**Hand-over after the visit to the lecture-room installer**

They equip university lecture rooms and meeting rooms, and want a motorised pan-tilt-zoom camera under their own label: 20,000 a year. It stands on a shelf or desk, screws to a tripod, or hangs upside down from their ceiling bracket.

What they need:

- 4K picture, at least 10x optical zoom.
- Pan at least 150° each way. Tilt at least 25° down and 80° up; hung from the ceiling, "up" looks at the demonstration table below.
- Preset moves at 150°/s or faster. At full zoom it must creep smoothly, in steps no coarser than 0.005°.
- Shelf space 200 mm wide, 200 mm deep and 260 mm high, through all movements. Cable plugs may overhang.
- Mass 2.0 kg at most, for their ceiling brackets.
- Tripod socket 1/4-20 UNC to ISO 1222, at least 5.5 mm deep. Their bracket uses three M3 screws on a 40 mm circle.
- Power from a 12 V adapter or a PoE+ network cable (25.5 W at the camera).
- Rear sockets: 12 V barrel, RJ45, HDMI, USB 3 type B, BNC for SDI, mini-DIN for RS-232, and 3.5 mm sound.
- Infrared remote working from the front and both sides. One lamp for power, and a red one for "on air" that the speaker can see.
- Rooms up to 40 °C. No louder than 35 dB(A) at 1 m, because microphones are close.
- About 300 moves a working day for five years.
- People will handle it. When mounted it must survive a 50 N sideways knock on the front of the head at any tilt, and a hand forcing it against the end of travel: 4 N m in pan, 3 N m in tilt.

They expect a works cost of about 240 euros. Processes and suppliers are open.

The designer's answer:

**What the picture asks of the drives**

I start at full zoom. I buy the optics as a sealed 12x 4K block of 3.9 to 46.8 mm, because aligning moving lens groups is a lens maker's trade. On a sensor about 5.6 mm wide the long end sees 6.8°, so one of 3,840 pixels is about 0.0018°. Every bit of play shows.

A 0.9° stepper at 64 microsteps, driving the axis directly, moves 0.014° a step: eight pixels, and outside the brief. Spur gears would bring the step down, but 0.1 mm of backlash at 25 mm radius is 0.23°, over a hundred pixels, and gears are noisy near microphones. I take a toothed belt with 2 mm pitch, 16 teeth to 80. The step becomes 0.9/64/5 = 0.0028°. A preset at 200°/s needs 200/360 × 60 × 5 = 167 rpm.

A belt of 110 teeth sets the centres at 58.4 mm and leaves six pinion teeth in mesh. At 0.36 A the motor gives 29 N mm, so the axis gets 145 N mm. Each motor then takes 2 × 0.36² × 14 = 3.6 W. Both axes use the same motor, belt, pinion and sensor.

**Two arms, and a knock at 230 mm**

The head is a tube 84 mm across, with the zoom block near its tilt axis, 156.5 mm above the desk. Its upper front corner swings on 73.5 mm, so the camera reaches 230 mm at worst, and 199 mm with the head level. The arms and head stay within 81.5 mm of the pan axis. The base is 180 mm wide and 145 mm deep.

A single arm would be slimmer. In 2 mm steel 67 mm wide, its foot would carry 50 N × 168 mm = 8.4 N m, or 188 MPa, too much for cheap sheet. Even S250GD, which guarantees 250 MPa, would have little in hand for a harder knock: at the cable hole, 155 mm below the top, it would see 50 × 155 / (56 × 2²/6) = 208 MPa. With two arms the head's overhang becomes an up-and-down pair of forces. One arm may still take the whole 50 N sideways. Its weakest section is at the 11 mm cable hole: 50 × 81.5 / (56 × 2²/6) = 109 MPa. The U's floor beside the spindle also carries the up-and-down pair: (50 × 94.5 + 33 × 37.5) / (75.6 × 2²/6) = 118 MPa.

The yoke is therefore a bent U of 2 mm galvanised steel S250GD under moulded covers. A load-bearing PC-ABS arm would need to be about 9 mm thick for equal stiffness.

**Turning without a slip ring**

The brief asks for 150° of pan, not endless turning. A slip ring for 4K signals would eat into the 240 euros, so the cables run down the hollow axes and twist. One 9° lug meeting one 9° finger leaves 171° each way. Firmware stops at 170°.

The pan spindle runs in two flanged 15 × 24 × 5 bearings, their middles 10.7 mm apart. The worst knock puts 50 × 191 = 9.5 N m on them, about 940 N on the upper one; that must be checked against the supplier's rating. The spindle is 15 mm outside and 10.8 inside there, so it sees 39 MPa. I make it of aluminium 6061-T6, which saves about 75 g over steel. A wave washer of 50 N takes out the bearing play, and retaining compound then fixes the lower ring.

Both bearings sit in one bore of a die-cast A380 flange, which also carries the pan motor, sensor and stop lug. A hand at 4 N m presses 4/0.0194 = 206 N on the stop, over about 9.6 mm²: 21 MPa.

**Getting a finished head between the arms**

The head's pivots reach 60 and 68.5 mm from its middle, but the arms' inner faces are at 54 mm. The head cannot enter closed holes. Splitting the frame would lose the alignment of the bores. So I ream a 25 mm bore through both arms in one jig after bending, and open each to the top with a 14 mm slot for the 12 mm pivots. Glass-filled PBT housings slide in from outside, each centred by a 24.9 mm spigot, and carry the bearings.

The pivots are turned steel, screwed to a bent cradle of 2 mm aluminium 5754 that holds the zoom block. A knock bends the cradle's side by 50 × 25 / (60 × 2²/6) = 31 MPa, and the pair of forces on the pivots adds 33 × 23 / (44 × 2²/6) = 26 MPa; the soft temper H111, which takes the tight bends, guarantees 80 MPa. The driven one has a flat for the set screw of an aluminium hub, and the hub carries the tilt pulley. The tilt stops stand at 32° down and 92° up; firmware keeps to 30° and 90°. On each pulley a flag darkens the home sensor along one side of home, so at power-on the controller knows which way to turn.

I estimate the head's centre of mass 1.4 mm off its axis, worth 7 N mm. Half current holds about 72 N mm. Without power the head may sag.

**Base, sockets and heat**

The base shell is PC-ABS with 2.5 mm walls and a crowned top that the yoke clears by 1.3 mm. Dark polycarbonate windows in the front and both sides pass the remote's infrared, and a light pipe brings out the power lamp. The red tally sits at the top of the bezel, visible from in front and above.

The floor is 1.5 mm galvanised steel of the same grade as the yoke. One die pierces it, folds up a wall for the sockets and one for the fan, and embosses a 56 mm pad. The pad ends 0.3 mm above the desk, so a tripod bears on steel rather than on the rubber feet. A clinched blind nut gives 6.3 mm of thread, and three M3 nuts take the bracket. A second 1.5 mm plate, bonded inside the pad round these nuts, stiffens it.

The video module needs 4 W. It lies under a finned aluminium sink, and a 30 mm fan moves air across the base. Each side has 42 vents of 2.2 mm, only 160 mm² a side. They will throttle the fan below its rated 1.5 l/s.

**Making 20,000 a year**

Moulding suits the shells, windows, pulleys and housings. The pulleys have one flange each, so the mould parts just under it; the pinion's two flanges guide the belt. The sheet-metal parts come from progressive dies, with drawn collars where 2 mm of sheet is too thin for an M3 thread. Spindle, hub, pivots and safety post are turned. The screw holes in bezel and rear cap are drilled after moulding, which saves slides in the moulds. The heat sink is sawn from extrusion. Motors, belts, bearings, sensors, fan, video module and zoom block are bought.

**Order of assembly**

The head is built first: pivots and block on the cradle, two shells round them, then bezel and rear cap snapped on, each with a screw into a shell. The pan drive is built as a unit, with the safety post under its flange and its belt tensioned by sliding the motor, and screwed into the base shell. The yoke frame goes on the spindle. The head is lowered through the slots onto a rest, and the housings are slid in and screwed. Then come the tilt pulley, sensor, motor and belt, the cables, and the yoke's inner shells and arm covers, each cover with a screw into the frame. The floor with board, sink and fan closes the base, and its fifth screw goes into the safety post.

**Check against the brief**

The PoE+ circuit, six of the sockets, the infrared receivers and the power lamp's LED are not in the model that follows yet, and all of them hold up its release.

- 4K, 10x zoom: met, 12x.
- Pan and tilt: met, 170° each way (150° asked), 30° down (25°) and 90° up (80°). The rear cap clears the yoke floor by 4.5 mm.
- Speed: to be tested; the drive is laid out for 200°/s.
- Step: 0.0028° nominal against 0.005°, but not yet shown in motion. Microsteps are uneven, and each adds only 29 × sin(90°/64) = 0.7 N mm at the motor. The friction of bearings, belt and cables must be worked out against that, and smoothness is to be tested.
- Shelf space: met. 180 mm wide, 170 mm deep from the panned arm to the BNC socket, and 230 mm high at worst, within 200 × 200 × 260 mm.
- Mass: not shown. I estimate 1.96 kg with cables, only 2% under the 2.0 kg allowed. A steel cradle would add 16.3 cm³ × 5.15 g/cm³ = 84 g and bring the camera to 2.05 kg. What the PoE+ circuit and the six sockets not yet drawn add must together stay within the 36 g left; if it doesn't, the floor must be lightened outside its pad.
- Tripod and bracket: met, 6.3 mm of thread for the 5.5 asked and three M3 nuts on 40 mm. Above people a short steel safety cord, which comes in the box, also ties the camera to the bracket. Its eye goes under the floor's fifth screw, and a steel post takes the pull from there through a hole in the main board to the pan flange, so that the yoke and head don't hang on the plastic shell alone. The installer must confirm a place for the cord's hook on the bracket, and a drop onto the cord is to be tested.
- Power: the budget from the 12 V adapter is 18 W with both axes moving. Motors, video module, zoom block and fan take 2 × 3.6 + 4 + 3.5 + 0.4 = 15.1 W; whether the main board keeps to the other 2.9 W is still to be worked out, and the barrel socket isn't drawn. PoE+ is missed until its circuit is designed: an isolated converter from the network cable to 12 V, and its place on the main board.
- Sockets: openings for all seven are at the rear; only the BNC socket itself is drawn so far.
- Remote and lamps: windows on three sides, the light pipe and the tally lamp are there. The infrared receivers and the power lamp's LED have yet to be added to the main board; range is to be tested.
- 40 °C and 35 dB(A): to be tested; the small vents count against both. The air they let through must be calculated for the heat in the base, and more vents added if it falls short.
- Life: to be tested, above all the twisting cables.
- Knock: to be tested. Frame and floor are S250GD, which guarantees 250 MPa; the cheaper DX51D guarantees no yield strength. On a tripod head only 25 mm across the floor must take 50 × 230 = 11.5 N m. Alone it would see about 11,500 / (12.5 × 1.5²) = 409 MPa at the head's edge. With the plate bonded inside the pad it is 3 mm thick there and sees 102 MPa, and where the plate ends the floor sees 11,500 / (27.5 × 1.5²) = 186 MPa.
- Forced stops: to be tested. The stop faces are lightly loaded, but the tilt hub's single set screw must hold 3 N m. Its tightening torque has to be set by calculation first, with a second screw if one can't hold.
- Cost: not costed, so the 240 euros stay open until parts, tooling and assembly are priced. The shared drives, bent steel, moulded pulleys and absence of a slip ring serve it.

There is also some risk in the snaps of bezel, cap and arm covers, and in the arm cover's thin lower rail. First samples must prove them. Above people none of these parts may hang on snaps alone: each also has a screw into the part behind it, whose head shows.

design.py (build123d, millimetres) builds the pieces and their assembly, and ends with product, the parts list, where each made piece names the folder of its shop programs. Its other words: bodies: what moves as one, the first standing still; joins: how the copies of a body hold; joints: a tree, each at 0 in the pose drawn; stops: copies that meet at the end of a range; couples: gears, screws, belts and cables; cables: drawn only; order: each copy with the way it comes from, and how far; show: about six seconds of the product at work; in_place: wound, tied or threaded where it sits; yearly: how many are made in a year; spec: the ratings, loads, sizes and flows of such a product. Part 1 of 2:

FILE: design.py
"""Pan-tilt-zoom camera: a crowned base, a panning yoke and a tilting zoom head, each axis driven by a stepper and a toothed belt."""
import math
from functools import cache

from build123d import *


WALL, DRAFT, SEAM = 2, 0.6, 0.3
M3, M3_CLEAR, TAPPING_PILOT, BOSS_D = 3, 3.4, 2.4, 5.8
SHEET, BEND_R, COLLAR_H = 2, 2, 1.2
SEAT_GRIP, SEAT_SLIP, EASE = 0.01, 0.02, 0.5  # m5 and f6 bearing seats, and the chamfer where cables leave a bore
RIB_T, RIB_DRAFT = 0.9, 0.5
SPINDLE_BUSH_D, TRUNNION_BUSH_D, BUSH_GRIP = 11, 9, 0.2  # nylon cable bushes, pressed into drilled bores
SPINDLE_BORE, CABLE_BORE = SPINDLE_BUSH_D - BUSH_GRIP, TRUNNION_BUSH_D - BUSH_GRIP

# Base shell
BASE_W, BASE_D, BASE_R, BASE_WALL = 180, 145, 9, 2.5
RIM_Z, CREASE_Z, CROWN_Z = 2, 12, 57.5
CROWN_RX, CROWN_RY, UPPER_DRAFT, LOWER_DRAFT = 350, 480, 2, 4
FRONT_WINDOW_W, SIDE_WINDOW_W, WINDOW_H, WINDOW_Z, SIDE_WINDOW_Y = 52, 28, 20, 23.5, -35
BADGE_W, BADGE_H, BADGE_T, BADGE_Z, BADGE_SINK = 34, 9, 0.5, 43, 0.3
LAMP_X, LAMP_Z, LAMP_D = 48.5, 24.5, 3.5
VENT_D, VENT_PITCH, VENT_COLUMNS, VENT_ROWS, VENT_Y, VENT_Z = 2.2, 4, 14, 3, 16.5, 21
LOCK_Y, LOCK_Z = 50.5, 25
PORT_BAY_W, PORT_BAY_TOP = 124, 30
BASE_SCREWS = [(x, y) for x in (-70, 70) for y in (-62, 62)]

# Bottom plate and what it carries
FOOT_D, FOOT_H = 12, 3
FEET = [(x, y) for x in (-80, 80) for y in (-62.5, 62.5)]
PLATE_W, PLATE_D, PLATE_R, PLATE_T = 174.8, 139.8, 6.5, 1.5
PLATE_TOP = FOOT_H + PLATE_T
PORT_WALL_W, PORT_WALL_Y, PORT_WALL_TOP, RELIEF = 128, 68.9, 32, 1.5
MOUNT_D, MOUNT_Z, BRACKET_R = 56, 0.3, 20  # the pad that bears on a tripod or bracket
TRIPOD_D, TRIPOD_PITCH, TRIPOD_DEPTH, NUT_HOLE_D, NUT_D, NUT_H = 6.35, 1.27, 6.3, 8.7, 11, 7.5  # 1/4-20 UNC tripod socket
PIN_D, PIN_Y = 5.2, -14  # for the locating pin of an ISO 1222 tripod
PAD_PLATE_D, POST_D, POST_X, POST_Y = 55, 6, -18, 31  # the pad's stiffener, and the post that takes a safety cord's pull
CLINCH_D, STANDOFF_H = 4.2, 6
FAN_W, FAN_T, FAN_Y, FAN_Z, FAN_PITCH, FAN_HOLE_D = 30, 10, 4, 24, 24, 27
FAN_WALL_X, FAN_WALL_W, FAN_WALL_TOP = 81, 58, 42.3
FAN_SCREWS = [(-side * FAN_PITCH / 2, side * FAN_PITCH / 2) for side in (-1, 1)]
BOARD_T, BOARD_Z = 1.6, FOOT_H + STANDOFF_H
BOARD_TOP = BOARD_Z + BOARD_T
BOARD_FRONT, BOARD_REAR, BOARD_W, BOARD_WING_W, BOARD_WING_D, RIGHT_WING_END = -66, 67, 128, 164, 100, -20
BOARD_SCREWS = [(-38, 45), (0, 45), (41, 45), (-36, -56), (36, -56)]
# Port: x, height of its middle over the board, width and height of its opening (round where they are equal)
PORTS = {"RJ45": (-52, 6.8, 17.6, 14.6), "power 5.5 x 2.1": (-33, 5.5, 10, 12), "mini-DIN 8": (-17.5, 6.5, 14.6, 13.6), "audio 3.5": (-2, 2.7, 8, 8),
         "BNC": (14, 8.3, 12.9, 12.9), "USB3-B": (32, 6.5, 13, 14), "HDMI-A": (51, 2.9, 16, 6.8)}
BNC_D, BNC_PITCH, BNC_THREAD_L, BNC_NUT_T = 12.7, 0.907, 8.7, 2.2  # 1/2-28 UNEF
# Plug for a lead: x, y, ways
PLUGS = {"block": (32, -36, 30), "tilt motor": (-46, 7, 4), "tilt sensor": (-44, -10, 3), "tally": (-11, -43, 2), "pan motor": (-66, -38, 4), "pan sensor": (-51, -42, 3), "fan": (70, -25, 2)}
PLUG_TOP, LED_Y, BOARD_CLIP_R = BOARD_TOP + 3.6, -61, 28
PEG_HOLES = [(PORTS[port][0] + side * x, y, d) for port, x, y, d in (("RJ45", 6.35, 57.6, 3.2), ("BNC", 5.1, 59.8, 2)) for side in (-1, 1)] + [(PORTS["audio 3.5"][0], y, 1.7) for y in (55.5, 62.5)]
MODULE_X, MODULE_Y, MODULE_W, MODULE_H, CHIP_W, PAD_T = 42, 3, 40, 3, 20, 2
SINK_L, SINK_W, SINK_T, FIN_H, FIN_T, FIN_PITCH, FINS = 48, 60, 3, 12, 1.4, 5.2, 9
SINK_Z = BOARD_TOP + MODULE_H + PAD_T
SINK_SCREWS = [(0, -26), (0, 26)]
SINK_POSTS = [(MODULE_X + x, MODULE_Y + y) for x, y in SINK_SCREWS]

# Belt drive, alike on both axes: z = 0 is the face that carries it, and the motor lies toward +x
BELT_PITCH, BELT_TEETH, BELT_W, BELT_Z, PULLEY_TEETH, PINION_TEETH = 2, 110, 4, 1.6, 80, 16  # GT2
PULLEY_R, PINION_R = (teeth * BELT_PITCH / math.tau - 0.254 for teeth in (PULLEY_TEETH, PINION_TEETH))
RATIO = PULLEY_TEETH / PINION_TEETH
FREE_RUN = BELT_TEETH * BELT_PITCH - (PULLEY_TEETH + PINION_TEETH) * BELT_PITCH / 2
CENTRES = (FREE_RUN + math.sqrt(FREE_RUN**2 - 8 * (PULLEY_R - PINION_R) ** 2)) / 4
RIM_R, TEETH_Z, WEB_Z, WEB_TOP, FLANGE_R, FLAG_R = 23, 0.8, 5.8, 7.3, 27, 31
STOP_IN, STOP_OUT, STOP_SPAN, STOP_FOOT, STOP_TOP, FINGER_H = 17, 21.8, 9, 2, 4.8, 3
MOTOR_D, MOTOR_L, MOTOR_EAR, EAR_T, SHAFT_D, SHAFT_FLAT, SHAFT_L = 36.5, 12.6, 21.9, 2.5, 5, 2, 9.5  # round NEMA 14
ANVIL_D = 8  # the motor's rear cap is open, so that an anvil backs the shaft as the pinion is pressed on
PINION_Z, PINION_H, TENSION_SLOT, SPACER_H = 0.6, 6, 3, 8
SENSOR_X, SENSOR_EAR, SENSOR_FOOT = 35, 7, 2
SENSOR_SCREWS = [(SENSOR_X, -SENSOR_EAR), (SENSOR_X, SENSOR_EAR)]
MOTOR_SCREWS = [(CENTRES, -MOTOR_EAR), (CENTRES, MOTOR_EAR)]

# Pan axis
DECK_Z, DECK_T, DECK_W, DECK_ARM_W, DECK_ARM_L = 39, 3, 70, 56, 71
DECK_SCREWS = [(x, y) for x in (-29, 29) for y in (-29, 29)]
HUB_D, HUB_TOP, HUB_BOTTOM = 31, 1.5, -12
PAN_BORE, PAN_BEARING_D, BEARING_W, BEARING_FLANGE_D, BEARING_FLANGE = 15, 24, 5, 26, 1.1  # F6802 bearings
PAN_SEAT_D = PAN_BEARING_D - 0.01
UPPER_BEARING_Z, LOWER_BEARING_Z = DECK_Z + HUB_TOP + BEARING_FLANGE, DECK_Z + HUB_BOTTOM - BEARING_FLANGE
SPINDLE_D, SPINDLE_SHOULDER_D, SPINDLE_END, SPINDLE_BOLT_R = 35, 17.5, 22.5, 13.5
WAVE_H, SHIM_T, CIRCLIP_T, GROOVE_D, GROOVE_W = 0.5, 0.5, 1, 14.3, 1.1  # DIN 471 groove
GROOVE_Z = LOWER_BEARING_Z - WAVE_H - SHIM_T - CIRCLIP_T
PAN_STOP = 180 - STOP_SPAN

# Yoke
YOKE_HALF, ARCH_Z, WAIST_R, WAIST_Z, BARREL_R = 40, 148, 81.5, 90, 500
SKIRT_Z, SKIRT_R, FLOOR_Z = CROWN_Z + 1.3, CROWN_RY, 59
GAP_HALF, GAP_FLOOR, GAP_R, LIP_R, SEAM_X, SEAM_Z, SEAM_R = 49, 70.5, 15, 3, 55.5, 65, 21
TILT_Z, POSE = 156.5, 10
GAP_WALL = 1.9  # leaves room for the screw heads inside the frame
TILT_DOWN, TILT_UP = 32, 92
FRAME_X, FRAME_Z, FRAME_HALF, FRAME_TOP, FRAME_SHOULDER, LEDGE_X, LEDGE_Y, ACCESS_D, CABLE_HOLE_D = 56, 61, 33.5, 171, 148, 46, 37.8, 10, 15
TAB_Y, TAB_ZS, TAB_W = 27.5, (88, 135), 10
ARM_SCREWS = [(side * TAB_Y, z) for side in (-1, 1) for z in TAB_ZS]
COVER_SCREW = 27, 110  # y and z on the right arm
CATCH_X, CATCH_Y, CATCH_ZS, CATCH_W, CATCH_ROOT, BARB = 52.9, 35.8, (101, 148), 10, 63, 0.7
EYE_L, EYE_W, SHELF_X, REST_ZS, GATE_LAND_W = 2.3, 4.2, 58, (73, 118), 7
GROMMET_Z, GROMMET_D, GROMMET_BORE, FOOT_CLIP_X, ARM_CLIP_Z = 75, 11, 8, 28, 120
TILT_BORE, TILT_BEARING_D, BEARING_X, CUP_D, HOUSING_D, HOUSING_T = 12, 21, 52.5, 25, 44, 2  # 6801 bearings
TILT_SEAT_D, CUP_MOUTH = TILT_BEARING_D - 0.05, BEARING_X - FRAME_X
PILOT_PLAY, PILOT_LEAD, FORK_SLOT, FORK_HALF = 0.1, 0.5, 14, 16  # each cup is a spigot in its arm's bore, which a slot opens to the top for the trunnion
HOUSING_SCREWS, HOUSING_CLEAR = [(0, -18), (0, 18)], 3.6  # coarse holes, so that the spigot alone centres the housing
TRUNNION_FLANGE_D, TRUNNION_FLANGE_T, TRUNNION_NECK_D, TRUNNION_SPIGOT_D, TRUNNION_BOLT_R = 28, 2.5, 14.5, 12, 10.75
SPIGOT_X, FLAT_X, FLAT, TRUNNION_END, TRUNNION_BORE, CABLE_END = 27, 63.5, 5.4, 68.5, 6.5, 60
TILT_HUB_D, TILT_HUB_T, SET_SCREW_D, SET_SCREW_L = 29, 6.5, 4, 8
HUB_NOSE_Z, SET_SCREW_Z = CUP_MOUTH + BEARING_W, WEB_TOP + TILT_HUB_T / 2

# Head: its axis is y, the lens looks toward -y, and the origin is on the tilt axis
HEAD_R, HEAD_FRONT, BEZEL_SEAM = 42, -60.5, -51
HEAD_REAR, CAP_SEAM, CAP_ROUND = 74, 59, 10
HOOD_R, HOOD_STEPS, STEP_R, STEP_Y = 37, 5, 1.2, 1
LENS_R, LENS_Y, INNER_LENS_R, INNER_LENS_Y, PUPIL_R = 28, -53, 15, -45, 6
TALLY_W, TALLY_H, TALLY_D, TALLY_PROUD = 18, 5, 2.8, 0.2
TALLY_GATE_X, TALLY_GATE_Z, GATE_ROOM_D = 8.3, 37.4, 3  # the gate on the tally lens's back, and the room for its stub
LED_Z, LED_SEAT, HOLLOW_Z, HOLLOW_R = HEAD_R - 4, BEZEL_SEAM - 1, HEAD_R - 2.7, 2
SKIRT_IN, NECK_R, NECK_L, BEAD, BEAD_AT, BEAD_L = HEAD_R - 1.7, HEAD_R - 1.8, 4.8, 0.6, 2, 16
RIM_SCREW_X, RIM_SCREW_YS = HEAD_R - 0.6, (BEZEL_SEAM - 3, CAP_SEAM + 3)  # these keep the bezel and the rear cap
HEAD_HUB_D, HEAD_HUB_X, WELL_Y, WELL_D = 30, 47.5, 22, 6.2
BLOCK_W, BLOCK_H, BLOCK_FRONT, BLOCK_REAR = 46, 48, -32, 46
BLOCK_SCREWS = [(x, y) for x in (-15, 15) for y in (-22, 22)]
CRADLE_X, CRADLE_HALF, CRADLE_TOP = 29.5, 30, 18

LOW, HIGH = (Align.CENTER, Align.CENTER, Align.MIN), (Align.CENTER, Align.CENTER, Align.MAX)
UPRIGHT, HANGING = (Align.CENTER, Align.MIN), (Align.CENTER, Align.MAX)


def tan(degrees):
    return math.tan(math.radians(degrees))


def polar(r, *angles):
    return [(r * math.cos(math.radians(a)), r * math.sin(math.radians(a))) for a in angles]


def mirrored(half):
    """A whole outline of (x, y, corner radius) from its half at +x."""
    return half + [(-x, y, r) for x, y, r in reversed(half)]


BOLT_ANGLES = 70, 180, 290  # uneven, so that flags and stops go on one way only
SPINDLE_SCREWS, TRUNNION_SCREWS = polar(SPINDLE_BOLT_R, *BOLT_ANGLES), polar(TRUNNION_BOLT_R, *BOLT_ANGLES)
BRACKET_NUTS = polar(BRACKET_R, 90, 210, 330)
ARM_OUTLINE = mirrored([(FRAME_HALF, FRAME_Z, 0), (FRAME_HALF, FRAME_SHOULDER, 5), (FORK_HALF, FRAME_TOP, 3), (FORK_SLOT / 2, FRAME_TOP, 1.5), (FORK_SLOT / 2, TILT_Z, 1.5)])
LEDGE = [(LEDGE_X, FRAME_HALF, 1), (LEDGE_X, LEDGE_Y, 2), (-LEDGE_X, LEDGE_Y, 2), (-LEDGE_X, FRAME_HALF, 1)]
CRADLE_COLLARS = [(y, -x) for x, y in TRUNNION_SCREWS] + [(-WELL_Y, 0), (WELL_Y, 0)]
BEND_X, BEND_Y = FAN_WALL_X - 2 * PLATE_T, PORT_WALL_Y - 2 * PLATE_T
BOARD_HALF = [(BOARD_W / 2, BOARD_FRONT, 2), (BOARD_W / 2, -BOARD_WING_D / 2, 2), (BOARD_WING_W / 2, -BOARD_WING_D / 2, 2)]
BOARD_OUTLINE = [*BOARD_HALF, (BOARD_WING_W / 2, RIGHT_WING_END, 2), (BOARD_W / 2, RIGHT_WING_END, 2), *mirrored([(BOARD_W / 2, BOARD_REAR, 2)]),
                 (-BOARD_W / 2, BOARD_WING_D / 2, 2), (-BOARD_WING_W / 2, BOARD_WING_D / 2, 2), *mirrored(BOARD_HALF)[3:]]

PAN = Plane((0, 0, DECK_Z), (-1, 0, 0), (0, 0, 1)).location
TILT = Plane((FRAME_X, 0, TILT_Z), (0, 0, -1), (1, 0, 0)).location
HEAD = Pos(0, 0, TILT_Z) * Rot(-POSE, 0, 0)
CHEEK = Plane((0, 0, 0), (0, 0, -1), (1, 0, 0)).location
FAN = Plane((FAN_WALL_X - PLATE_T, FAN_Y, FAN_Z), (0, 1, 0), (1, 0, 0)).location
BNC = Pos(PORTS["BNC"][0], PORT_WALL_Y - PLATE_T, BOARD_TOP + PORTS["BNC"][1])
SIDES, FLIP = [Location(), Rot(0, 0, 180)], Rot(180, 0, 0)


def outline(corners):
    """A face from (x, y, corner radius)."""
    with BuildSketch() as face:
        Polygon(*[c[:2] for c in corners], align=None)
        for x, y, r in corners:
            if r:
                fillet(face.vertices().sort_by_distance((x, y, 0))[0], r)
    return Face(face.face().outer_wire()) if face.face().normal_at().Z > 0 else -face.face()


def turned(profile, axis=Axis.Z):
    """A solid of revolution from (radius, place along the axis)."""
    with BuildPart() as part:
        with BuildSketch(Plane.XZ if axis == Axis.Z else Plane.XY):
            Polygon(*profile, align=None)
        revolve(axis=axis)
    return part.part


def ring(outside, inside, z0, z1):
    return turned([(inside / 2, z0), (outside / 2, z0), (outside / 2, z1), (inside / 2, z1)])


def post(d, length, draft=DRAFT):
    """A drafted boss or core pin that is d across at z = 0 and widens toward +z."""
    with BuildPart() as part:
        Cone(d / 2, d / 2 + length * tan(draft), length, align=LOW)
    return part.part


def lug(angle, reach=STOP_OUT, span=STOP_SPAN):
    """The outline of a stop. Its flanks point at the axis, so that two stops meet flat."""
    left, right = angle - span / 2, angle + span / 2
    return outline([(x, y, 0) for x, y in polar(STOP_IN, right, left) + polar(reach, left, right)])


def on_wall(turn, along, z):
    """A place on the base's drafted wall, z pointing out of it: turn 0 is the front, 90 the right side."""
    half = BASE_W / 2 if turn else BASE_D / 2
    return Rot(0, 0, turn) * Pos(along, -half + (z - CREASE_Z) * tan(UPPER_DRAFT), z) * Rot(90 - UPPER_DRAFT, 0, 0)


BOARD_CLIPS = [Rot(0, 0, turn) * Pos(BOARD_CLIP_R, 0, BOARD_TOP) for turn in (180, 270)]
WINDOWS = [on_wall(0, 0, WINDOW_Z), on_wall(90, SIDE_WINDOW_Y, WINDOW_Z), on_wall(-90, -SIDE_WINDOW_Y, WINDOW_Z)]
BADGE, LAMP = on_wall(0, 0, BADGE_Z), on_wall(0, LAMP_X, LAMP_Z)


@cache
def base_body(inset):
    """The crowned, drafted block of the base, inset from its outside."""
    with BuildPart() as crown:
        with BuildSketch(Plane(Pos(0, 0, CROWN_Z - CROWN_RY) * Rot(105, 0, 0))):
            with Locations((0, CROWN_RY - CROWN_RX)):
                Circle(CROWN_RX - inset)
            with Locations((0, CROWN_RY - 100)):
                Rectangle(BASE_W + 20, 110, align=UPRIGHT, mode=Mode.INTERSECT)
        revolve(axis=Axis((0, 0, CROWN_Z - CROWN_RY), (-1, 0, 0)), revolution_arc=30)
    with BuildPart() as body:
        grow = (CREASE_Z - RIM_Z) * tan(UPPER_DRAFT) if inset else 0
        with BuildSketch(Plane.XY.offset(RIM_Z if inset else CREASE_Z)) as plan:
            RectangleRounded(BASE_W + 2 * (grow - inset), BASE_D + 2 * (grow - inset), BASE_R + grow - inset)
        extrude(amount=CROWN_Z, taper=UPPER_DRAFT)
        add(crown.part, mode=Mode.INTERSECT)
        fillet(body.faces().filter_by(GeomType.PLANE, reverse=True).sort_by(SortBy.AREA)[-1].edges(), 1 if inset else 1.5)
        if not inset:
            extrude(body.faces().sort_by(Axis.Z)[0], amount=CREASE_Z - RIM_Z, taper=LOWER_DRAFT)
    return body.part


def port_bay():
    """The opening in the rear wall for the ports."""
    with BuildPart() as bay:
        with BuildSketch(Plane.XZ.offset(-BASE_D / 2 + 6)):
            add(outline(mirrored([(PORT_BAY_W / 2 + 1, 0, 0), (PORT_BAY_W / 2, PORT_BAY_TOP, 3)])))
        extrude(amount=-40)
    return bay.part

def make_base_shell():
    with BuildPart() as bosses:
        with Locations(*[(x, y, PLATE_TOP) for x, y in BASE_SCREWS]):
            add(post(7, 50))
        for x, y in BASE_SCREWS:
            with BuildSketch(Plane.XY.offset(CREASE_Z)):
                with Locations((x, y + math.copysign(7, y))):
                    Rectangle(1.1, 8)
            extrude(amount=40, taper=-DRAFT)
        with BuildSketch(Plane.XY.offset(CREASE_Z)):  # sides of the fan's duct to the vents
            with Locations((FAN_WALL_X + 0.6, VENT_Y)), GridLocations(0, FAN_WALL_W, 1, 2):
                Rectangle(8, RIB_T, align=(Align.MIN, Align.CENTER))
        extrude(amount=40, taper=-RIB_DRAFT)
        with Locations(*[(x, y, DECK_Z) for x, y in DECK_SCREWS]):
            add(post(BOSS_D, 20))
        add(base_body(BASE_WALL / 2), mode=Mode.INTERSECT)
    with BuildPart() as shell:
        add(base_body(0))
        add(base_body(BASE_WALL), mode=Mode.SUBTRACT)
        add(bosses.part)
        with Locations(*[(x, y, PLATE_TOP) for x, y in BASE_SCREWS]):  # for M3 heat-set inserts
            add(turned([(0, 0), (2, 0), (2, 6), (1.9, 6), (1.55, 39), (0, 39)]), mode=Mode.SUBTRACT)
        with Locations(*[(x, y, DECK_Z) for x, y in DECK_SCREWS]):
            add(post(TAPPING_PILOT, 13.5, -DRAFT), mode=Mode.SUBTRACT)
        with Locations((0, 0, CROWN_Z)):
            Cylinder(SPINDLE_D / 2 + 1.5, 10, mode=Mode.SUBTRACT)
        add(port_bay(), mode=Mode.SUBTRACT)
        with BuildSketch(Plane.XZ):
            with Locations((0, WINDOW_Z)):
                RectangleRounded(FRONT_WINDOW_W, WINDOW_H, 3)
            with Locations((LAMP_X, LAMP_Z)):
                Circle(LAMP_D / 2)
        with BuildSketch(Plane.YZ):
            with Locations((LOCK_Y, LOCK_Z)):
                RectangleRounded(7, 3, 1)  # Kensington lock slot
        extrude(amount=BASE_W, mode=Mode.SUBTRACT)
        with BuildSketch(Plane.YZ):
            with Locations((SIDE_WINDOW_Y, WINDOW_Z)):
                RectangleRounded(SIDE_WINDOW_W, WINDOW_H, 3)
            with Locations((VENT_Y, VENT_Z)), GridLocations(VENT_PITCH, VENT_PITCH, VENT_COLUMNS, VENT_ROWS):
                Circle(VENT_D / 2)
        extrude(amount=BASE_W, both=True, mode=Mode.SUBTRACT)
        with BuildSketch(Plane(BADGE)):
            RectangleRounded(BADGE_W + 0.4, BADGE_H + 0.4, 1.2)
        extrude(amount=BADGE_SINK, both=True, mode=Mode.SUBTRACT)
    return shell.part


def make_window(width):
    with BuildPart() as window:
        with BuildSketch():
            RectangleRounded(width - 0.4, WINDOW_H - 0.4, 2.8)
        extrude(amount=-BASE_WALL)
        with BuildSketch(Plane.XY.offset(-BASE_WALL)):  # flange bonded inside the wall
            RectangleRounded(width + 4, WINDOW_H + 4, 3)
        extrude(amount=-1.2)
        with BuildSketch(Plane.XY.offset(-1.5)):
            RectangleRounded(width - 3.4, WINDOW_H - 3.4, 1.3)
        extrude(amount=-BASE_WALL, mode=Mode.SUBTRACT)
        fillet(window.edges(Select.LAST).group_by(Axis.Z)[-1], 0.5)
    return window.part


def make_front_window():
    return make_window(FRONT_WINDOW_W)


def make_side_window():
    return make_window(SIDE_WINDOW_W)


def make_badge():
    with BuildPart() as badge:
        with BuildSketch():
            RectangleRounded(BADGE_W, BADGE_H, 1)
        extrude(amount=BADGE_T)
    return badge.part


PIPE_RUN, PIPE_DROP = LED_Y - LAMP.position.Y, LAMP_Z - BOARD_TOP - 2

def make_light_pipe():
    with BuildPart() as pipe:
        with BuildLine(Plane.YZ):  # bends down to the LED on the board
            FilletPolyline((0, 0), (PIPE_RUN, 0), (PIPE_RUN, -PIPE_DROP), radius=6)
        with BuildSketch(Plane.XZ):
            Circle(LAMP_D / 2 - 0.1)
        sweep()
        with BuildSketch(Plane.XZ.offset(-BASE_WALL - 0.1)):
            Circle(LAMP_D / 2 + 1)
        extrude(amount=-1.2)
    return pipe.part


def plate_outline(right, rear, r):
    """The bottom plate, whose fan wall and port wall reach out to right and rear."""
    def tongue(edge, bend, tip, half):
        return mirrored([(half + RELIEF, edge, 0.6), (half + RELIEF, bend - 1, 0.6), (half, bend - 1, 0.6), (half, tip, r)])

    x, y = PLATE_W / 2, PLATE_D / 2
    return [(x, -y, PLATE_R), *[(v, VENT_Y - u, k) for u, v, k in tongue(x, BEND_X, right, FAN_WALL_W / 2)], (x, y, PLATE_R),
            *tongue(y, BEND_Y, rear, PORT_WALL_W / 2), (-x, y, PLATE_R), (-x, -y, PLATE_R)]


def plate_wall(width, top):
    """A wall of the bottom plate, bent up from y = 0 toward +y."""
    with BuildPart() as wall:
        with BuildSketch(Plane.YZ):
            with Locations((0, PLATE_TOP + PLATE_T)):
                Circle(2 * PLATE_T)
                Circle(PLATE_T, mode=Mode.SUBTRACT)
                Rectangle(5, 5, align=(Align.MIN, Align.MAX), mode=Mode.INTERSECT)
        extrude(amount=width / 2, both=True)
        with BuildSketch(Plane.XZ.offset(-2 * PLATE_T)):
            add(outline(mirrored([(width / 2, PLATE_TOP + PLATE_T, 0), (width / 2, top, 2)])))
        extrude(amount=PLATE_T)
    return wall.part


def make_bottom_plate():
    pad = turned([(0, MOUNT_Z), (MOUNT_D / 2, MOUNT_Z), (MOUNT_D / 2 + FOOT_H - MOUNT_Z, FOOT_H), (0, FOOT_H)])
    with BuildPart() as plate:
        with BuildSketch(Plane.XY.offset(FOOT_H)):
            add(outline(plate_outline(BEND_X, BEND_Y, 0)))
        extrude(amount=PLATE_T)
        add(pad)
        add(Pos(0, 0, PLATE_T) * pad, mode=Mode.SUBTRACT)
        add(Pos(0, BEND_Y) * plate_wall(PORT_WALL_W, PORT_WALL_TOP))
        add(Pos(BEND_X, VENT_Y) * Rot(0, 0, -90) * plate_wall(FAN_WALL_W, FAN_WALL_TOP))
        Hole(NUT_HOLE_D / 2)
        with Locations((0, PIN_Y)):
            Hole(PIN_D / 2)
        with Locations(*BASE_SCREWS, (POST_X, POST_Y)):
            Hole(M3_CLEAR / 2)
        with Locations(*BOARD_SCREWS, *SINK_POSTS, *BRACKET_NUTS):
            Hole(CLINCH_D / 2)
        with BuildSketch(Plane.XZ.offset(-PORT_WALL_Y)):
            for x, z, w, h in PORTS.values():
                with Locations((x, BOARD_TOP + z)):
                    Circle(w / 2) if w == h else RectangleRounded(w, h, 0.6)
        with BuildSketch(Plane(FAN)):
            Circle(FAN_HOLE_D / 2)
            with Locations(*FAN_SCREWS):
                Circle(M3_CLEAR / 2)
        extrude(amount=PLATE_T, mode=Mode.SUBTRACT)
    return plate.part


def make_pad_plate():
    """Stiffens the floor's pad round the tripod nut."""
    with BuildPart() as plate:
        with BuildSketch():
            Circle(PAD_PLATE_D / 2)
            Circle(NUT_D / 2 + 0.3, mode=Mode.SUBTRACT)
            with Locations((0, PIN_Y)):
                Circle(PIN_D / 2 + 0.3, mode=Mode.SUBTRACT)
            with Locations(*BRACKET_NUTS):
                Circle(3.5, mode=Mode.SUBTRACT)
        extrude(amount=PLATE_T)
    return plate.part


def make_safety_post():
    """Ties the floor to the pan flange; the eye of a safety cord goes under its lower screw."""
    height = DECK_Z - DECK_T - PLATE_TOP
    with BuildPart() as tie:
        Cylinder(POST_D / 2, height, align=LOW)
        for z, way in ((0, LOW), (height, HIGH)):
            with Locations((0, 0, z)):
                Cylinder(M3 / 2, 9, align=way, mode=Mode.SUBTRACT)
    return tie.part


def make_main_board():
    with BuildPart() as board:
        with BuildSketch():
            add(outline(BOARD_OUTLINE))
            with Locations(*BOARD_SCREWS, *SINK_POSTS):
                Circle(1.6, mode=Mode.SUBTRACT)
            for x, y, d in [*PEG_HOLES, (POST_X, POST_Y, POST_D + 2)]:
                with Locations((x, y)):
                    Circle(d / 2, mode=Mode.SUBTRACT)
        extrude(amount=BOARD_T)
    return board.part


def make_heat_sink():
    with BuildPart() as sink:
        with BuildSketch(Plane.YZ):
            Rectangle(SINK_W, SINK_T, align=UPRIGHT)
            with GridLocations(FIN_PITCH, 0, FINS, 1):
                Rectangle(FIN_T, SINK_T + FIN_H, align=UPRIGHT)
        extrude(amount=SINK_L / 2, both=True)
        with Locations(*SINK_SCREWS):
            Hole(M3_CLEAR / 2)
    return sink.part


def make_pan_flange():
    with BuildPart() as flange:
        with BuildSketch():
            add(outline([(y, x, r) for x, y, r in mirrored([(DECK_W / 2, -DECK_W / 2, 6), (DECK_W / 2, DECK_W / 2, 3), (DECK_ARM_W / 2, DECK_W / 2 + 7, 3), (DECK_ARM_W / 2, DECK_ARM_L, 6)])]))
        extrude(amount=-DECK_T, taper=3)
        add(turned([(0, HUB_TOP), (HUB_D / 2 - 0.5, HUB_TOP), (HUB_D / 2, 0), (HUB_D / 2 + 1.5, -DECK_T), (HUB_D / 2, -DECK_T - 1.5), (HUB_D / 2 - 0.4, HUB_BOTTOM), (0, HUB_BOTTOM)]))
        with BuildSketch(Plane.XY.offset(-DECK_T)):
            with Locations((SENSOR_X, 0)):
                SlotCenterToCenter(2 * SENSOR_EAR, 7, rotation=90)
        extrude(amount=-2, taper=5)
        fillet(flange.edges(Select.LAST).group_by(Axis.Z)[-1], 0.8)
        extrude(lug(180, STOP_OUT + 0.4, 2 * STOP_SPAN), amount=STOP_FOOT, taper=1.5)
        fillet(flange.edges(Select.LAST).group_by(Axis.Z)[0], 0.6)
        extrude(Pos(0, 0, STOP_FOOT) * lug(180), amount=STOP_TOP - STOP_FOOT, taper=1.5)
        with BuildSketch():
            with Locations((CENTRES, 0)):
                SlotCenterToCenter(TENSION_SLOT, 16.5)
            with Locations(*MOTOR_SCREWS):
                SlotCenterToCenter(TENSION_SLOT, M3_CLEAR)
            with Locations(*DECK_SCREWS, (-POST_X, -POST_Y)):
                Circle(M3_CLEAR / 2)
        extrude(amount=-DECK_T, taper=-2, mode=Mode.SUBTRACT)
        with Locations(*SENSOR_SCREWS):
            Hole(M3 / 2)
        Hole(PAN_SEAT_D / 2)
    return flange.part


def cable_way(d, z0, z1):
    return turned([(0, z0), (d / 2 + EASE, z0), (d / 2, z0 + EASE), (d / 2, z1 - EASE), (d / 2 + EASE, z1), (0, z1)])


def make_spindle():  # its upper seat is tight in the bearing, its lower one slides
    shoulder, seat, slide, seat_z = DECK_Z + WEB_TOP, (PAN_BORE + SEAT_GRIP) / 2, (PAN_BORE - SEAT_SLIP) / 2, UPPER_BEARING_Z - BEARING_W
    with BuildPart() as spindle:
        add(turned([(0, SPINDLE_END), (slide - 0.3, SPINDLE_END), (slide, SPINDLE_END + 0.3), (slide, seat_z - 1), (seat, seat_z), (seat, UPPER_BEARING_Z),
                    (SPINDLE_SHOULDER_D / 2, UPPER_BEARING_Z), (SPINDLE_SHOULDER_D / 2, shoulder), (SPINDLE_D / 2, shoulder), (SPINDLE_D / 2, FRAME_Z), (0, FRAME_Z)]))
        add(ring(PAN_BORE, GROOVE_D, GROOVE_Z, GROOVE_Z + GROOVE_W), mode=Mode.SUBTRACT)
        add(cable_way(SPINDLE_BORE, SPINDLE_END, FRAME_Z), mode=Mode.SUBTRACT)
        with Locations(*[(-x, y) for x, y in SPINDLE_SCREWS]):
            Hole(M3 / 2, FRAME_Z)
    return spindle.part


def pulley(finger_angle, flag_span):
    """A GT2 wheel with one flange, a stop finger, and a flag that darkens the home sensor all along one side of home."""
    with BuildPart() as wheel:
        with BuildSketch(Plane.XY.offset(TEETH_Z)):
            Circle(PULLEY_R)
            with PolarLocations(PULLEY_R - 0.15, PULLEY_TEETH):
                Circle(0.6, mode=Mode.SUBTRACT)
        extrude(amount=WEB_Z - TEETH_Z)
        add(turned([(0, TEETH_Z), (RIM_R + 0.1, TEETH_Z), (RIM_R, WEB_Z - 0.5), (RIM_R - 0.5, WEB_Z), (0, WEB_Z)]), mode=Mode.SUBTRACT)
        with BuildSketch(Plane.XY.offset(WEB_Z)):
            Circle(FLAG_R)
            Polygon((0, 0), *polar(2 * FLAG_R, -flag_span, -flag_span / 2, 0), align=None, mode=Mode.INTERSECT)
            Circle(FLANGE_R)
        extrude(amount=WEB_TOP - WEB_Z)
        with BuildSketch(Plane.XY.offset(WEB_Z)):
            add(lug(finger_angle, RIM_R + 0.5))
        extrude(amount=-FINGER_H)
    return wheel.part


def make_pan_pulley():
    with BuildPart() as wheel:
        add(pulley(0, PAN_STOP + 3))
        Hole(SPINDLE_SHOULDER_D / 2 + 0.1)
        with Locations(*SPINDLE_SCREWS):
            Hole(M3_CLEAR / 2)
    return wheel.part


def make_tilt_pulley():
    with BuildPart() as wheel:
        add(pulley((TILT_UP - TILT_DOWN) / 2, TILT_DOWN + 3))
        Hole(TRUNNION_NECK_D / 2 + 0.05)
        with Locations(*TRUNNION_SCREWS):
            Hole(M3_CLEAR / 2)
    return wheel.part


def make_tilt_hub():  # its nose centres the pulley and bears on the bearing's inner ring
    with BuildPart() as hub:
        add(ring(TRUNNION_NECK_D, TILT_BORE, HUB_NOSE_Z, WEB_TOP))
        add(ring(TILT_HUB_D, TILT_BORE, WEB_TOP, WEB_TOP + TILT_HUB_T))
        with Locations(*TRUNNION_SCREWS):
            Hole(M3 / 2)
        with BuildSketch(Plane.YZ), Locations((0, SET_SCREW_Z)):
            Circle(SET_SCREW_D / 2)
        extrude(amount=TILT_HUB_D, mode=Mode.SUBTRACT)
    return hub.part


def channel(half, length, z0, z1):
    """A bent steel U, half wide to its outside."""
    with BuildPart() as part:
        with BuildSketch(Plane.XZ):
            add(outline(mirrored([(half, z0, BEND_R + SHEET), (half, z1, 0), (half - SHEET, z1, 0), (half - SHEET, z0 + SHEET, BEND_R)])))
        extrude(amount=length / 2, both=True)
    return part.part


def collars(x, places):
    """Drawn M3 collars on the inside of an upright sheet whose outer face is at x."""
    return [Pos(x, y, z) * CHEEK * ring(M3 + SHEET, 0, -SHEET - COLLAR_H, -SHEET) for y, z in places]


def on_arm(places):
    """y and z on the frame's arm of places in the tilt drive."""
    return [(y, TILT_Z - x) for x, y in places]


def make_yoke_frame():
    with BuildPart() as frame:
        add(channel(FRAME_X, 2 * FRAME_HALF, FRAME_Z, FRAME_TOP))
        with BuildSketch(Plane.YZ):
            add(outline(ARM_OUTLINE))
            with Locations((0, GROMMET_Z)):
                Circle(GROMMET_D / 2, mode=Mode.SUBTRACT)
            with Locations((0, TILT_Z)):  # reamed in line through both arms, after bending
                Circle(CUP_D / 2, mode=Mode.SUBTRACT)
        extrude(amount=FRAME_X, both=True, mode=Mode.INTERSECT)
        with BuildSketch(Plane.XY.offset(FRAME_Z)):  # ledges that back the covers' rails
            add(outline([(LEDGE_X + 2, 0, 0), (LEDGE_X + 2, FRAME_HALF, 0), *LEDGE, (-LEDGE_X - 2, FRAME_HALF, 0), (-LEDGE_X - 2, 0, 0)]))
            mirror(about=Plane.XZ)
        extrude(amount=SHEET)
        for side, tapped in zip(SIDES, ([*ARM_SCREWS, COVER_SCREW] + on_arm(HOUSING_SCREWS + SENSOR_SCREWS), [*ARM_SCREWS, COVER_SCREW] + on_arm(HOUSING_SCREWS))):
            add([side * collar for collar in collars(FRAME_X, tapped)])
            with BuildSketch(Plane(side * Plane.YZ.location)), Locations(*tapped):
                Circle(M3 / 2)
            extrude(amount=FRAME_X, mode=Mode.SUBTRACT)
        with BuildSketch(Plane.YZ):  # the motor slides in these to tension the belt
            with Locations(*on_arm(MOTOR_SCREWS)):
                SlotCenterToCenter(TENSION_SLOT, M3_CLEAR, rotation=90)
            with Locations((0, TILT_Z - CENTRES)):
                SlotCenterToCenter(TENSION_SLOT, SHAFT_D + 2, rotation=90)
        extrude(amount=FRAME_X, mode=Mode.SUBTRACT)
        with BuildSketch(Plane.YZ), Locations(*on_arm(MOTOR_SCREWS)):  # a screwdriver reaches the motor's screws through the other arm
            Circle(ACCESS_D / 2)
        extrude(amount=-FRAME_X, mode=Mode.SUBTRACT)
        Hole(CABLE_HOLE_D / 2)
        with Locations(*[(-x, y) for x, y in SPINDLE_SCREWS]):
            Hole(M3_CLEAR / 2)
    return frame.part


def make_bearing_housing():
    spigot = (CUP_D - PILOT_PLAY) / 2
    with BuildPart() as housing:
        with BuildSketch():
            Circle(HOUSING_D / 2)
            with Locations(*HOUSING_SCREWS):
                Circle(HOUSING_CLEAR / 2, mode=Mode.SUBTRACT)
        extrude(amount=HOUSING_T)
        add(turned([(0, CUP_MOUTH), (spigot - PILOT_LEAD, CUP_MOUTH), (spigot, CUP_MOUTH + 2 * PILOT_LEAD), (spigot, HOUSING_T + 1), (0, HOUSING_T + 1)]))
        add(ring(TILT_SEAT_D, 0, CUP_MOUTH, CUP_MOUTH + BEARING_W), mode=Mode.SUBTRACT)
        Hole(TILT_BEARING_D / 2 - 1.5)
        with BuildSketch():
            add([lug(side * ((TILT_UP + TILT_DOWN) / 2 + STOP_SPAN)) for side in (-1, 1)])
        extrude(amount=STOP_TOP)
    return housing.part

def arch(half, x0, x1, taper):
    """The yoke's round-topped side view, drawn out along x."""
    with BuildPart() as part:
        for x in (x0, x1):
            with BuildSketch(Plane.YZ.offset(x)):
                with Locations((0, ARCH_Z)):
                    r = half - (x - SEAM_X) * tan(taper)
                    Circle(r)
                    Rectangle(2 * r, ARCH_Z - 40, align=HANGING)
        loft(ruled=True) if taper else extrude(part.pending_faces[0], amount=x1 - x0)
    return part.part


def barrel(inset):
    """The bulging outside of the arms, round about the pan axis."""
    with BuildPart() as part:
        with BuildSketch(Plane.XZ):
            with Locations((BARREL_R - WAIST_R, WAIST_Z)):
                Circle(BARREL_R - inset)
            with Locations((0, 30)):
                Rectangle(100, 170, align=(Align.MAX, Align.MIN), mode=Mode.INTERSECT)
        revolve(axis=Axis.Z)
    return part.part


def u_gap(half, floor, radius, taper):
    """The opening between the arms; it widens by taper from y = 0 toward the front."""
    with BuildPart() as part:
        with BuildSketch(Plane.XZ):
            with Locations((0, floor)):
                RectangleRounded(2 * half, 200, radius, align=UPRIGHT)
        extrude(amount=YOKE_HALF + 1, taper=-taper)
    return part.part


def under_skirt():
    with BuildPart() as part:
        with Locations((0, 0, SKIRT_Z - SKIRT_R)):
            Sphere(SKIRT_R, rotation=(0, 90, 0))
    return part.part


def cover_gap():
    """What the arm cover leaves open for the inner shells."""
    with BuildPart() as part:
        with BuildSketch(Plane.XZ):
            add(outline([(-10, SEAM_Z - 0.6, 0), (SEAM_X, SEAM_Z, SEAM_R), (SEAM_X, 250, 0), (-10, 250, 0)]))
        extrude(amount=100, both=True)
    return part.part


@cache
def cover_body(inset):
    with BuildPart() as body:
        add(arch(YOKE_HALF - inset, SEAM / 2, WAIST_R + 1, DRAFT))
        add(barrel(inset), mode=Mode.INTERSECT)
        fillet([e for e in body.faces().sort_by(Axis.X)[-1].edges() if e.center().Z > SKIRT_Z], 0.5 if inset else 1)
    return body.part


def rib(x, y, z, w, h):
    """A rib that is w by h at its tip at x, and runs out to the arm cover's wall."""
    with BuildPart() as part:
        with BuildSketch(Plane.YZ.offset(x)), Locations((y, z)):
            Rectangle(w, h)
        extrude(amount=WAIST_R - x, taper=-RIB_DRAFT)
    return part.part


def catch_ramp(depth):
    """The sloping face on which a barb holds its eye: a firm pull takes the arm cover off."""
    return [(CATCH_X + d * tan(30), CATCH_Y - d) for d in (-depth, depth)]


def make_arm_cover():
    eye = [*catch_ramp(1.2), (CATCH_X + EYE_L, CATCH_Y - 1.2), (CATCH_X + EYE_L, CATCH_Y + 1.2)]
    with BuildPart() as inside:  # a shelf that closes the overhang, rests on the frame, and four catches
        add(rib(SHELF_X, 0, FLOOR_Z, 2 * YOKE_HALF, RIB_T))
        add(Pos(FRAME_X, *COVER_SCREW) * CHEEK * post(WELL_D + 2.8, WAIST_R - FRAME_X, 1))  # the well of the screw into the frame
        for side in (-1, 1):
            add([rib(FRAME_X, side * (YOKE_HALF - 5), z, 10, RIB_T) for z in REST_ZS])
            add([rib(CATCH_X - 1.4, side * (CATCH_Y - RIB_T / 2), z, RIB_T, CATCH_W) for z in CATCH_ZS])
            add([rib(CATCH_ROOT, side * (CATCH_Y + 2), z, 5, RIB_T) for z in CATCH_ZS])
            for z in CATCH_ZS:
                extrude(Pos(0, 0, z) * outline([(x, side * y, 0) for x, y in eye]), amount=EYE_W / 2, both=True, mode=Mode.SUBTRACT)
        add(cover_body(WALL / 2), mode=Mode.INTERSECT)
    hem = (cover_body(0) - under_skirt()).vertices().sort_by(Axis.Z)[0].Z
    with BuildPart() as below:
        add(under_skirt())
        with Locations((WAIST_R, 0, hem)):  # a level land under the skirt's sloping edge takes the gate
            Box(5 * WALL, GATE_LAND_W, WALL, align=LOW, mode=Mode.SUBTRACT)
    with BuildPart() as cover:
        add(cover_body(0))
        add([cover_body(WALL), cover_gap(), below.part], mode=Mode.SUBTRACT)
        add(inside.part)
        add([Pos(FRAME_X + WALL, *COVER_SCREW) * CHEEK * cut for cut in (post(WELL_D, WAIST_R - FRAME_X, 1), ring(M3_CLEAR, 0, -2 * WALL, WALL))], mode=Mode.SUBTRACT)
    return cover.part


@cache
def inner_room():
    """The hidden hollow behind an inner shell's walls."""
    with BuildPart() as room:
        add(arch(YOKE_HALF - WALL, 0, SEAM_X + 10, -DRAFT))
        mirror(about=Plane.YZ)
        split(bisect_by=Plane.XY.offset(SEAM_Z - 5))
        add(u_gap(GAP_HALF + GAP_WALL, GAP_FLOOR - GAP_WALL, GAP_R + GAP_WALL, DRAFT), mode=Mode.SUBTRACT)
    return room.part


def inner_rim():
    """All that lies inside the seam of the front inner shell."""
    inset = SEAM + YOKE_HALF * tan(DRAFT)
    return u_gap(SEAM_X - inset, SEAM_Z + inset, SEAM_R - inset, DRAFT)


def trunnion_way():
    return Pos(0, 0, TILT_Z) * CHEEK * ring(TRUNNION_NECK_D + 3, 0, -SEAM_X, SEAM_X)

def make_inner_shell():
    wall, rim, edge, tip = GAP_HALF + 1.2, YOKE_HALF - 1.5, FRAME_HALF + 0.2, TAB_Y - 3.5
    tab = [(wall, edge), (FRAME_X, edge), (FRAME_X + 0.1, tip), (FRAME_X + WALL, tip), (FRAME_X + WALL, edge + 1.2), (wall, edge + 1.2)]
    barb = [(wall, rim), (wall, CATCH_Y + BARB), *catch_ramp(BARB), (CATCH_X + 2, CATCH_Y + 0.3), (CATCH_X + 2, rim)]
    with BuildPart() as shell:
        add(arch(YOKE_HALF, -SEAM_X, SEAM_X, 0))
        add(inner_rim(), mode=Mode.INTERSECT)
        add(u_gap(GAP_HALF, GAP_FLOOR, GAP_R, 1), mode=Mode.SUBTRACT)
        fillet([e for e in shell.edges(Select.LAST) if e.center().Y < -1 and abs(e.center().X) < GAP_HALF + 2 and abs((e % 0.5).Y) < 0.99], LIP_R)
        add(inner_room(), mode=Mode.SUBTRACT)
        add(trunnion_way(), mode=Mode.SUBTRACT)
        for side in (-1, 1):  # tabs that are screwed to the frame, and ramped barbs for the arm cover
            for z in TAB_ZS:
                extrude(Pos(0, 0, z) * outline([(side * x, -y, 0) for x, y in tab]), amount=TAB_W / 2, both=True)
                add(Pos(side * (FRAME_X + 1), -TAB_Y, z) * CHEEK * ring(M3_CLEAR, 0, -2, 2), mode=Mode.SUBTRACT)
            for z in [middle + way * (EYE_W / 2 - 0.7) for middle in CATCH_ZS for way in (-1, 1)]:
                extrude(Pos(0, 0, z) * outline([(side * x, -y, 0) for x, y in barb]), amount=0.6, both=True)
    return shell.part


def make_cradle():
    with BuildPart() as cradle:
        add(channel(CRADLE_X, 2 * CRADLE_HALF, -BLOCK_H / 2 - SHEET, CRADLE_TOP))
        fillet(cradle.edges().filter_by(Axis.X).group_by(Axis.Z)[-1], 4)
        add([side * collar for side in SIDES for collar in collars(CRADLE_X, CRADLE_COLLARS)])
        with BuildSketch(Plane.YZ):
            Circle(TRUNNION_SPIGOT_D / 2 + 0.05)
            with Locations(*CRADLE_COLLARS):
                Circle(M3 / 2)
        extrude(amount=CRADLE_X, both=True, mode=Mode.SUBTRACT)
        with Locations(*BLOCK_SCREWS):
            Hole(M3_CLEAR / 2)
    return cradle.part


def trunnion(end, bore):
    """A pivot of the head, whose bearing slides on by hand; z is measured from the middle of the head."""
    seat, back = (TILT_BORE - SEAT_SLIP) / 2, CRADLE_X + TRUNNION_FLANGE_T
    with BuildPart() as pivot:
        add(turned([(0, SPIGOT_X), (TRUNNION_SPIGOT_D / 2, SPIGOT_X), (TRUNNION_SPIGOT_D / 2, CRADLE_X), (TRUNNION_FLANGE_D / 2, CRADLE_X), (TRUNNION_FLANGE_D / 2, back),
                    (TRUNNION_NECK_D / 2, back), (TRUNNION_NECK_D / 2, BEARING_X), (seat, BEARING_X), (seat, end - 0.4), (seat - 0.4, end), (0, end)]))
        add(cable_way(bore, SPIGOT_X, end), mode=Mode.SUBTRACT)
        with Locations(*TRUNNION_SCREWS):
            Hole(M3_CLEAR / 2)
    return pivot.part


def make_trunnion():
    with BuildPart() as pivot:
        add(trunnion(TRUNNION_END, TRUNNION_BORE))
        with Locations((FLAT, 0, FLAT_X)):
            Box(5, TILT_BORE, 20, align=(Align.MIN, Align.CENTER, Align.MIN), mode=Mode.SUBTRACT)
    return pivot.part


def make_cable_trunnion():
    return trunnion(CABLE_END, CABLE_BORE)


def bead(radius, y, way):
    """The section of a snap bead, or of its groove. Its back slopes 45 degrees, to leave the mould and to be prised off."""
    return [(radius, y - way * 1.2), (radius - BEAD, y - way * 0.2), (radius - BEAD, y + way * 0.3), (radius, y + way * (0.3 + BEAD))]


def beads(seam, way):
    """Four short beads inside the skirt of the bezel or the rear cap."""
    section = bead(SKIRT_IN, seam + way * BEAD_AT, way)
    with BuildPart() as part:
        add(turned([*section, (SKIRT_IN + 0.5, section[-1][1]), (SKIRT_IN + 0.5, section[0][1])], Axis.Y))
        with BuildSketch(Plane.XZ):
            for turn in (-45, 45):
                Rectangle(BEAD_L, 3 * HEAD_R, rotation=turn)
        extrude(amount=HEAD_REAR, both=True, mode=Mode.INTERSECT)
    return part.part


def pry_notch(seam):
    """A notch for a blade, under the head."""
    with BuildPart() as notch, Locations((0, seam, -HEAD_R)):
        Box(6, 1.6, 5)
    return notch.part


def head_room():
    """The hollow of the head's tube and its hub."""
    neck, r = NECK_R - WALL, HEAD_R - WALL
    with BuildPart() as room:
        add(turned([(0, HEAD_FRONT), (neck, HEAD_FRONT), (neck, BEZEL_SEAM + 1), (r, BEZEL_SEAM + 5), (r, CAP_SEAM - 5), (neck, CAP_SEAM - 1), (neck, HEAD_REAR), (0, HEAD_REAR)], Axis.Y))
        add(Pos(HEAD_HUB_X - WALL, 0, 0) * CHEEK * FLIP * post(HEAD_HUB_D - 2 * WALL + 1, 15, 2))
    return room.part


def screw_wells(d, x):
    return [Pos(x, y, 0) * CHEEK * post(d, HEAD_HUB_X - x, 1) for y in (-WELL_Y, WELL_Y)]


def rim_hole(y):
    """The hole of the screw that keeps the bezel or the rear cap, with a flat for its head."""
    return Pos(RIM_SCREW_X, y, 0) * CHEEK * (ring(WELL_D, 0, 0, 2) + ring(M3_CLEAR, 0, -3, 1))


def key_notches():
    """Notches in the front neck that key the bezel."""
    with BuildPart() as notches:
        with Locations((0, BEZEL_SEAM, 0)):
            Box(6, 10, 2 * HEAD_R + 4, align=(Align.CENTER, Align.MAX, Align.CENTER))
    return notches.part


def make_head_shell():
    necks = [[(HEAD_R, seam), (NECK_R, seam), *bead(NECK_R, seam + way * (BEAD_AT - 0.1), way), (NECK_R, seam + way * (NECK_L - 1)), (NECK_R - 0.6, seam + way * NECK_L), (0, seam + way * NECK_L)]
             for seam, way in ((BEZEL_SEAM, -1), (CAP_SEAM, 1))]
    with BuildPart() as tube:
        add(turned(necks[0][::-1] + necks[1], Axis.Y))
        add(Pos(HEAD_HUB_X, 0, 0) * CHEEK * FLIP * post(HEAD_HUB_D + 1, 15, 2))
    with BuildPart() as shell:
        add(tube.part)
        add(head_room(), mode=Mode.SUBTRACT)
        with BuildPart():  # two screw wells behind the arm
            add(screw_wells(WELL_D + 2.8, CRADLE_X))
            add(tube.part, mode=Mode.INTERSECT)
        add(screw_wells(WELL_D, CRADLE_X + WALL), mode=Mode.SUBTRACT)
        with BuildSketch(Plane.YZ):
            Circle(TRUNNION_NECK_D / 2 + 0.25)
            with Locations((-WELL_Y, 0), (WELL_Y, 0)):
                Circle(M3_CLEAR / 2)
        extrude(amount=HEAD_HUB_X, mode=Mode.SUBTRACT)
        add(key_notches(), mode=Mode.SUBTRACT)
        for y in RIM_SCREW_YS:  # bosses for the screws that keep the bezel and the rear cap
            add(Pos(NECK_R - 0.9, y, 0) * CHEEK * ring(BOSS_D, 0, -3, 0))
            add(Pos(NECK_R, y, 0) * CHEEK * ring(TAPPING_PILOT, 0, -5, 1), mode=Mode.SUBTRACT)
        split(bisect_by=Plane.YZ)
    return shell.part


def tally_bar(grow):
    """The tally's place at the top of the bezel."""
    with BuildPart() as bar:
        add(turned([(HEAD_R - TALLY_H - grow, HEAD_FRONT - TALLY_PROUD), (HEAD_R - 0.5, HEAD_FRONT - TALLY_PROUD), (HEAD_R + TALLY_PROUD, HEAD_FRONT + 0.5), (HEAD_R + TALLY_PROUD, HEAD_FRONT + TALLY_D),
                    (HEAD_R - TALLY_H - grow, HEAD_FRONT + TALLY_D)], Axis.Y))
        Box(TALLY_W + 2 * grow, 200, 50, align=LOW, mode=Mode.INTERSECT)
    return bar.part


def make_tally_lens():
    with BuildPart() as bar:
        add(tally_bar(0))
        with Locations((0, 0, HOLLOW_Z)):  # a hollow that spreads the LED's light
            add(lens(HOLLOW_R, HEAD_FRONT + TALLY_D + 1, 0.9, 0.8), mode=Mode.SUBTRACT)
    return bar.part


def make_bezel():
    front, throat, depth = HEAD_FRONT, HOOD_R - HOOD_STEPS * STEP_R, HOOD_STEPS * STEP_Y
    steps = [(HOOD_R - STEP_R * (k + out), front + STEP_Y * (k + 1)) for k in range(HOOD_STEPS) for out in (0, 1)]
    with BuildPart() as bezel:
        add(turned([(HEAD_R, BEZEL_SEAM - 0.1), (HEAD_R - 0.1, front + 1), (HEAD_R - 1.1, front), (HOOD_R, front), *steps, (throat - 0.2, LENS_Y + 0.5), (LENS_R + 0.6, LENS_Y + 0.5),
                    (LENS_R + 0.6, BEZEL_SEAM), (throat + 1.4, BEZEL_SEAM), (throat + 1.6, front + depth + 1.2), (HOOD_R + 0.8, front + WALL), (SKIRT_IN - 0.15, front + WALL),
                    (SKIRT_IN, BEZEL_SEAM - 0.1)], Axis.Y))
        add(beads(BEZEL_SEAM, -1))
        add([pry_notch(BEZEL_SEAM), rim_hole(RIM_SCREW_YS[0])], mode=Mode.SUBTRACT)
        with BuildPart():  # floor of the tally's pocket, and the socket of its LED
            add(turned([(HOOD_R - 2, front + 2.5), (HOOD_R + 1, front + 1), (HEAD_R - 1, front + 1), (HEAD_R - 1, front + TALLY_D + 1.4), (HOOD_R - 2, front + TALLY_D + 1.4)], Axis.Y))
            Box(TALLY_W + 3, 200, 50, align=LOW, mode=Mode.INTERSECT)
        with BuildSketch(Plane.XZ.offset(-LED_SEAT)), Locations((0, LED_Z)):
            Circle(2.8)
            Rectangle(5.6, 3, align=UPRIGHT)
        extrude(amount=LED_SEAT - front - TALLY_D, taper=-1)
        add(tally_bar(0.1), mode=Mode.SUBTRACT)
        with BuildSketch(Plane.XZ), Locations((0, LED_Z)):
            Circle(1.55)
        extrude(amount=-front, mode=Mode.SUBTRACT)
        with BuildSketch(Plane.XZ.offset(-front - TALLY_D)), Locations((TALLY_GATE_X, TALLY_GATE_Z)):  # clears the tally lens's gate
            Circle(GATE_ROOM_D / 2)
        extrude(amount=-WALL, mode=Mode.SUBTRACT)
    return bezel.part
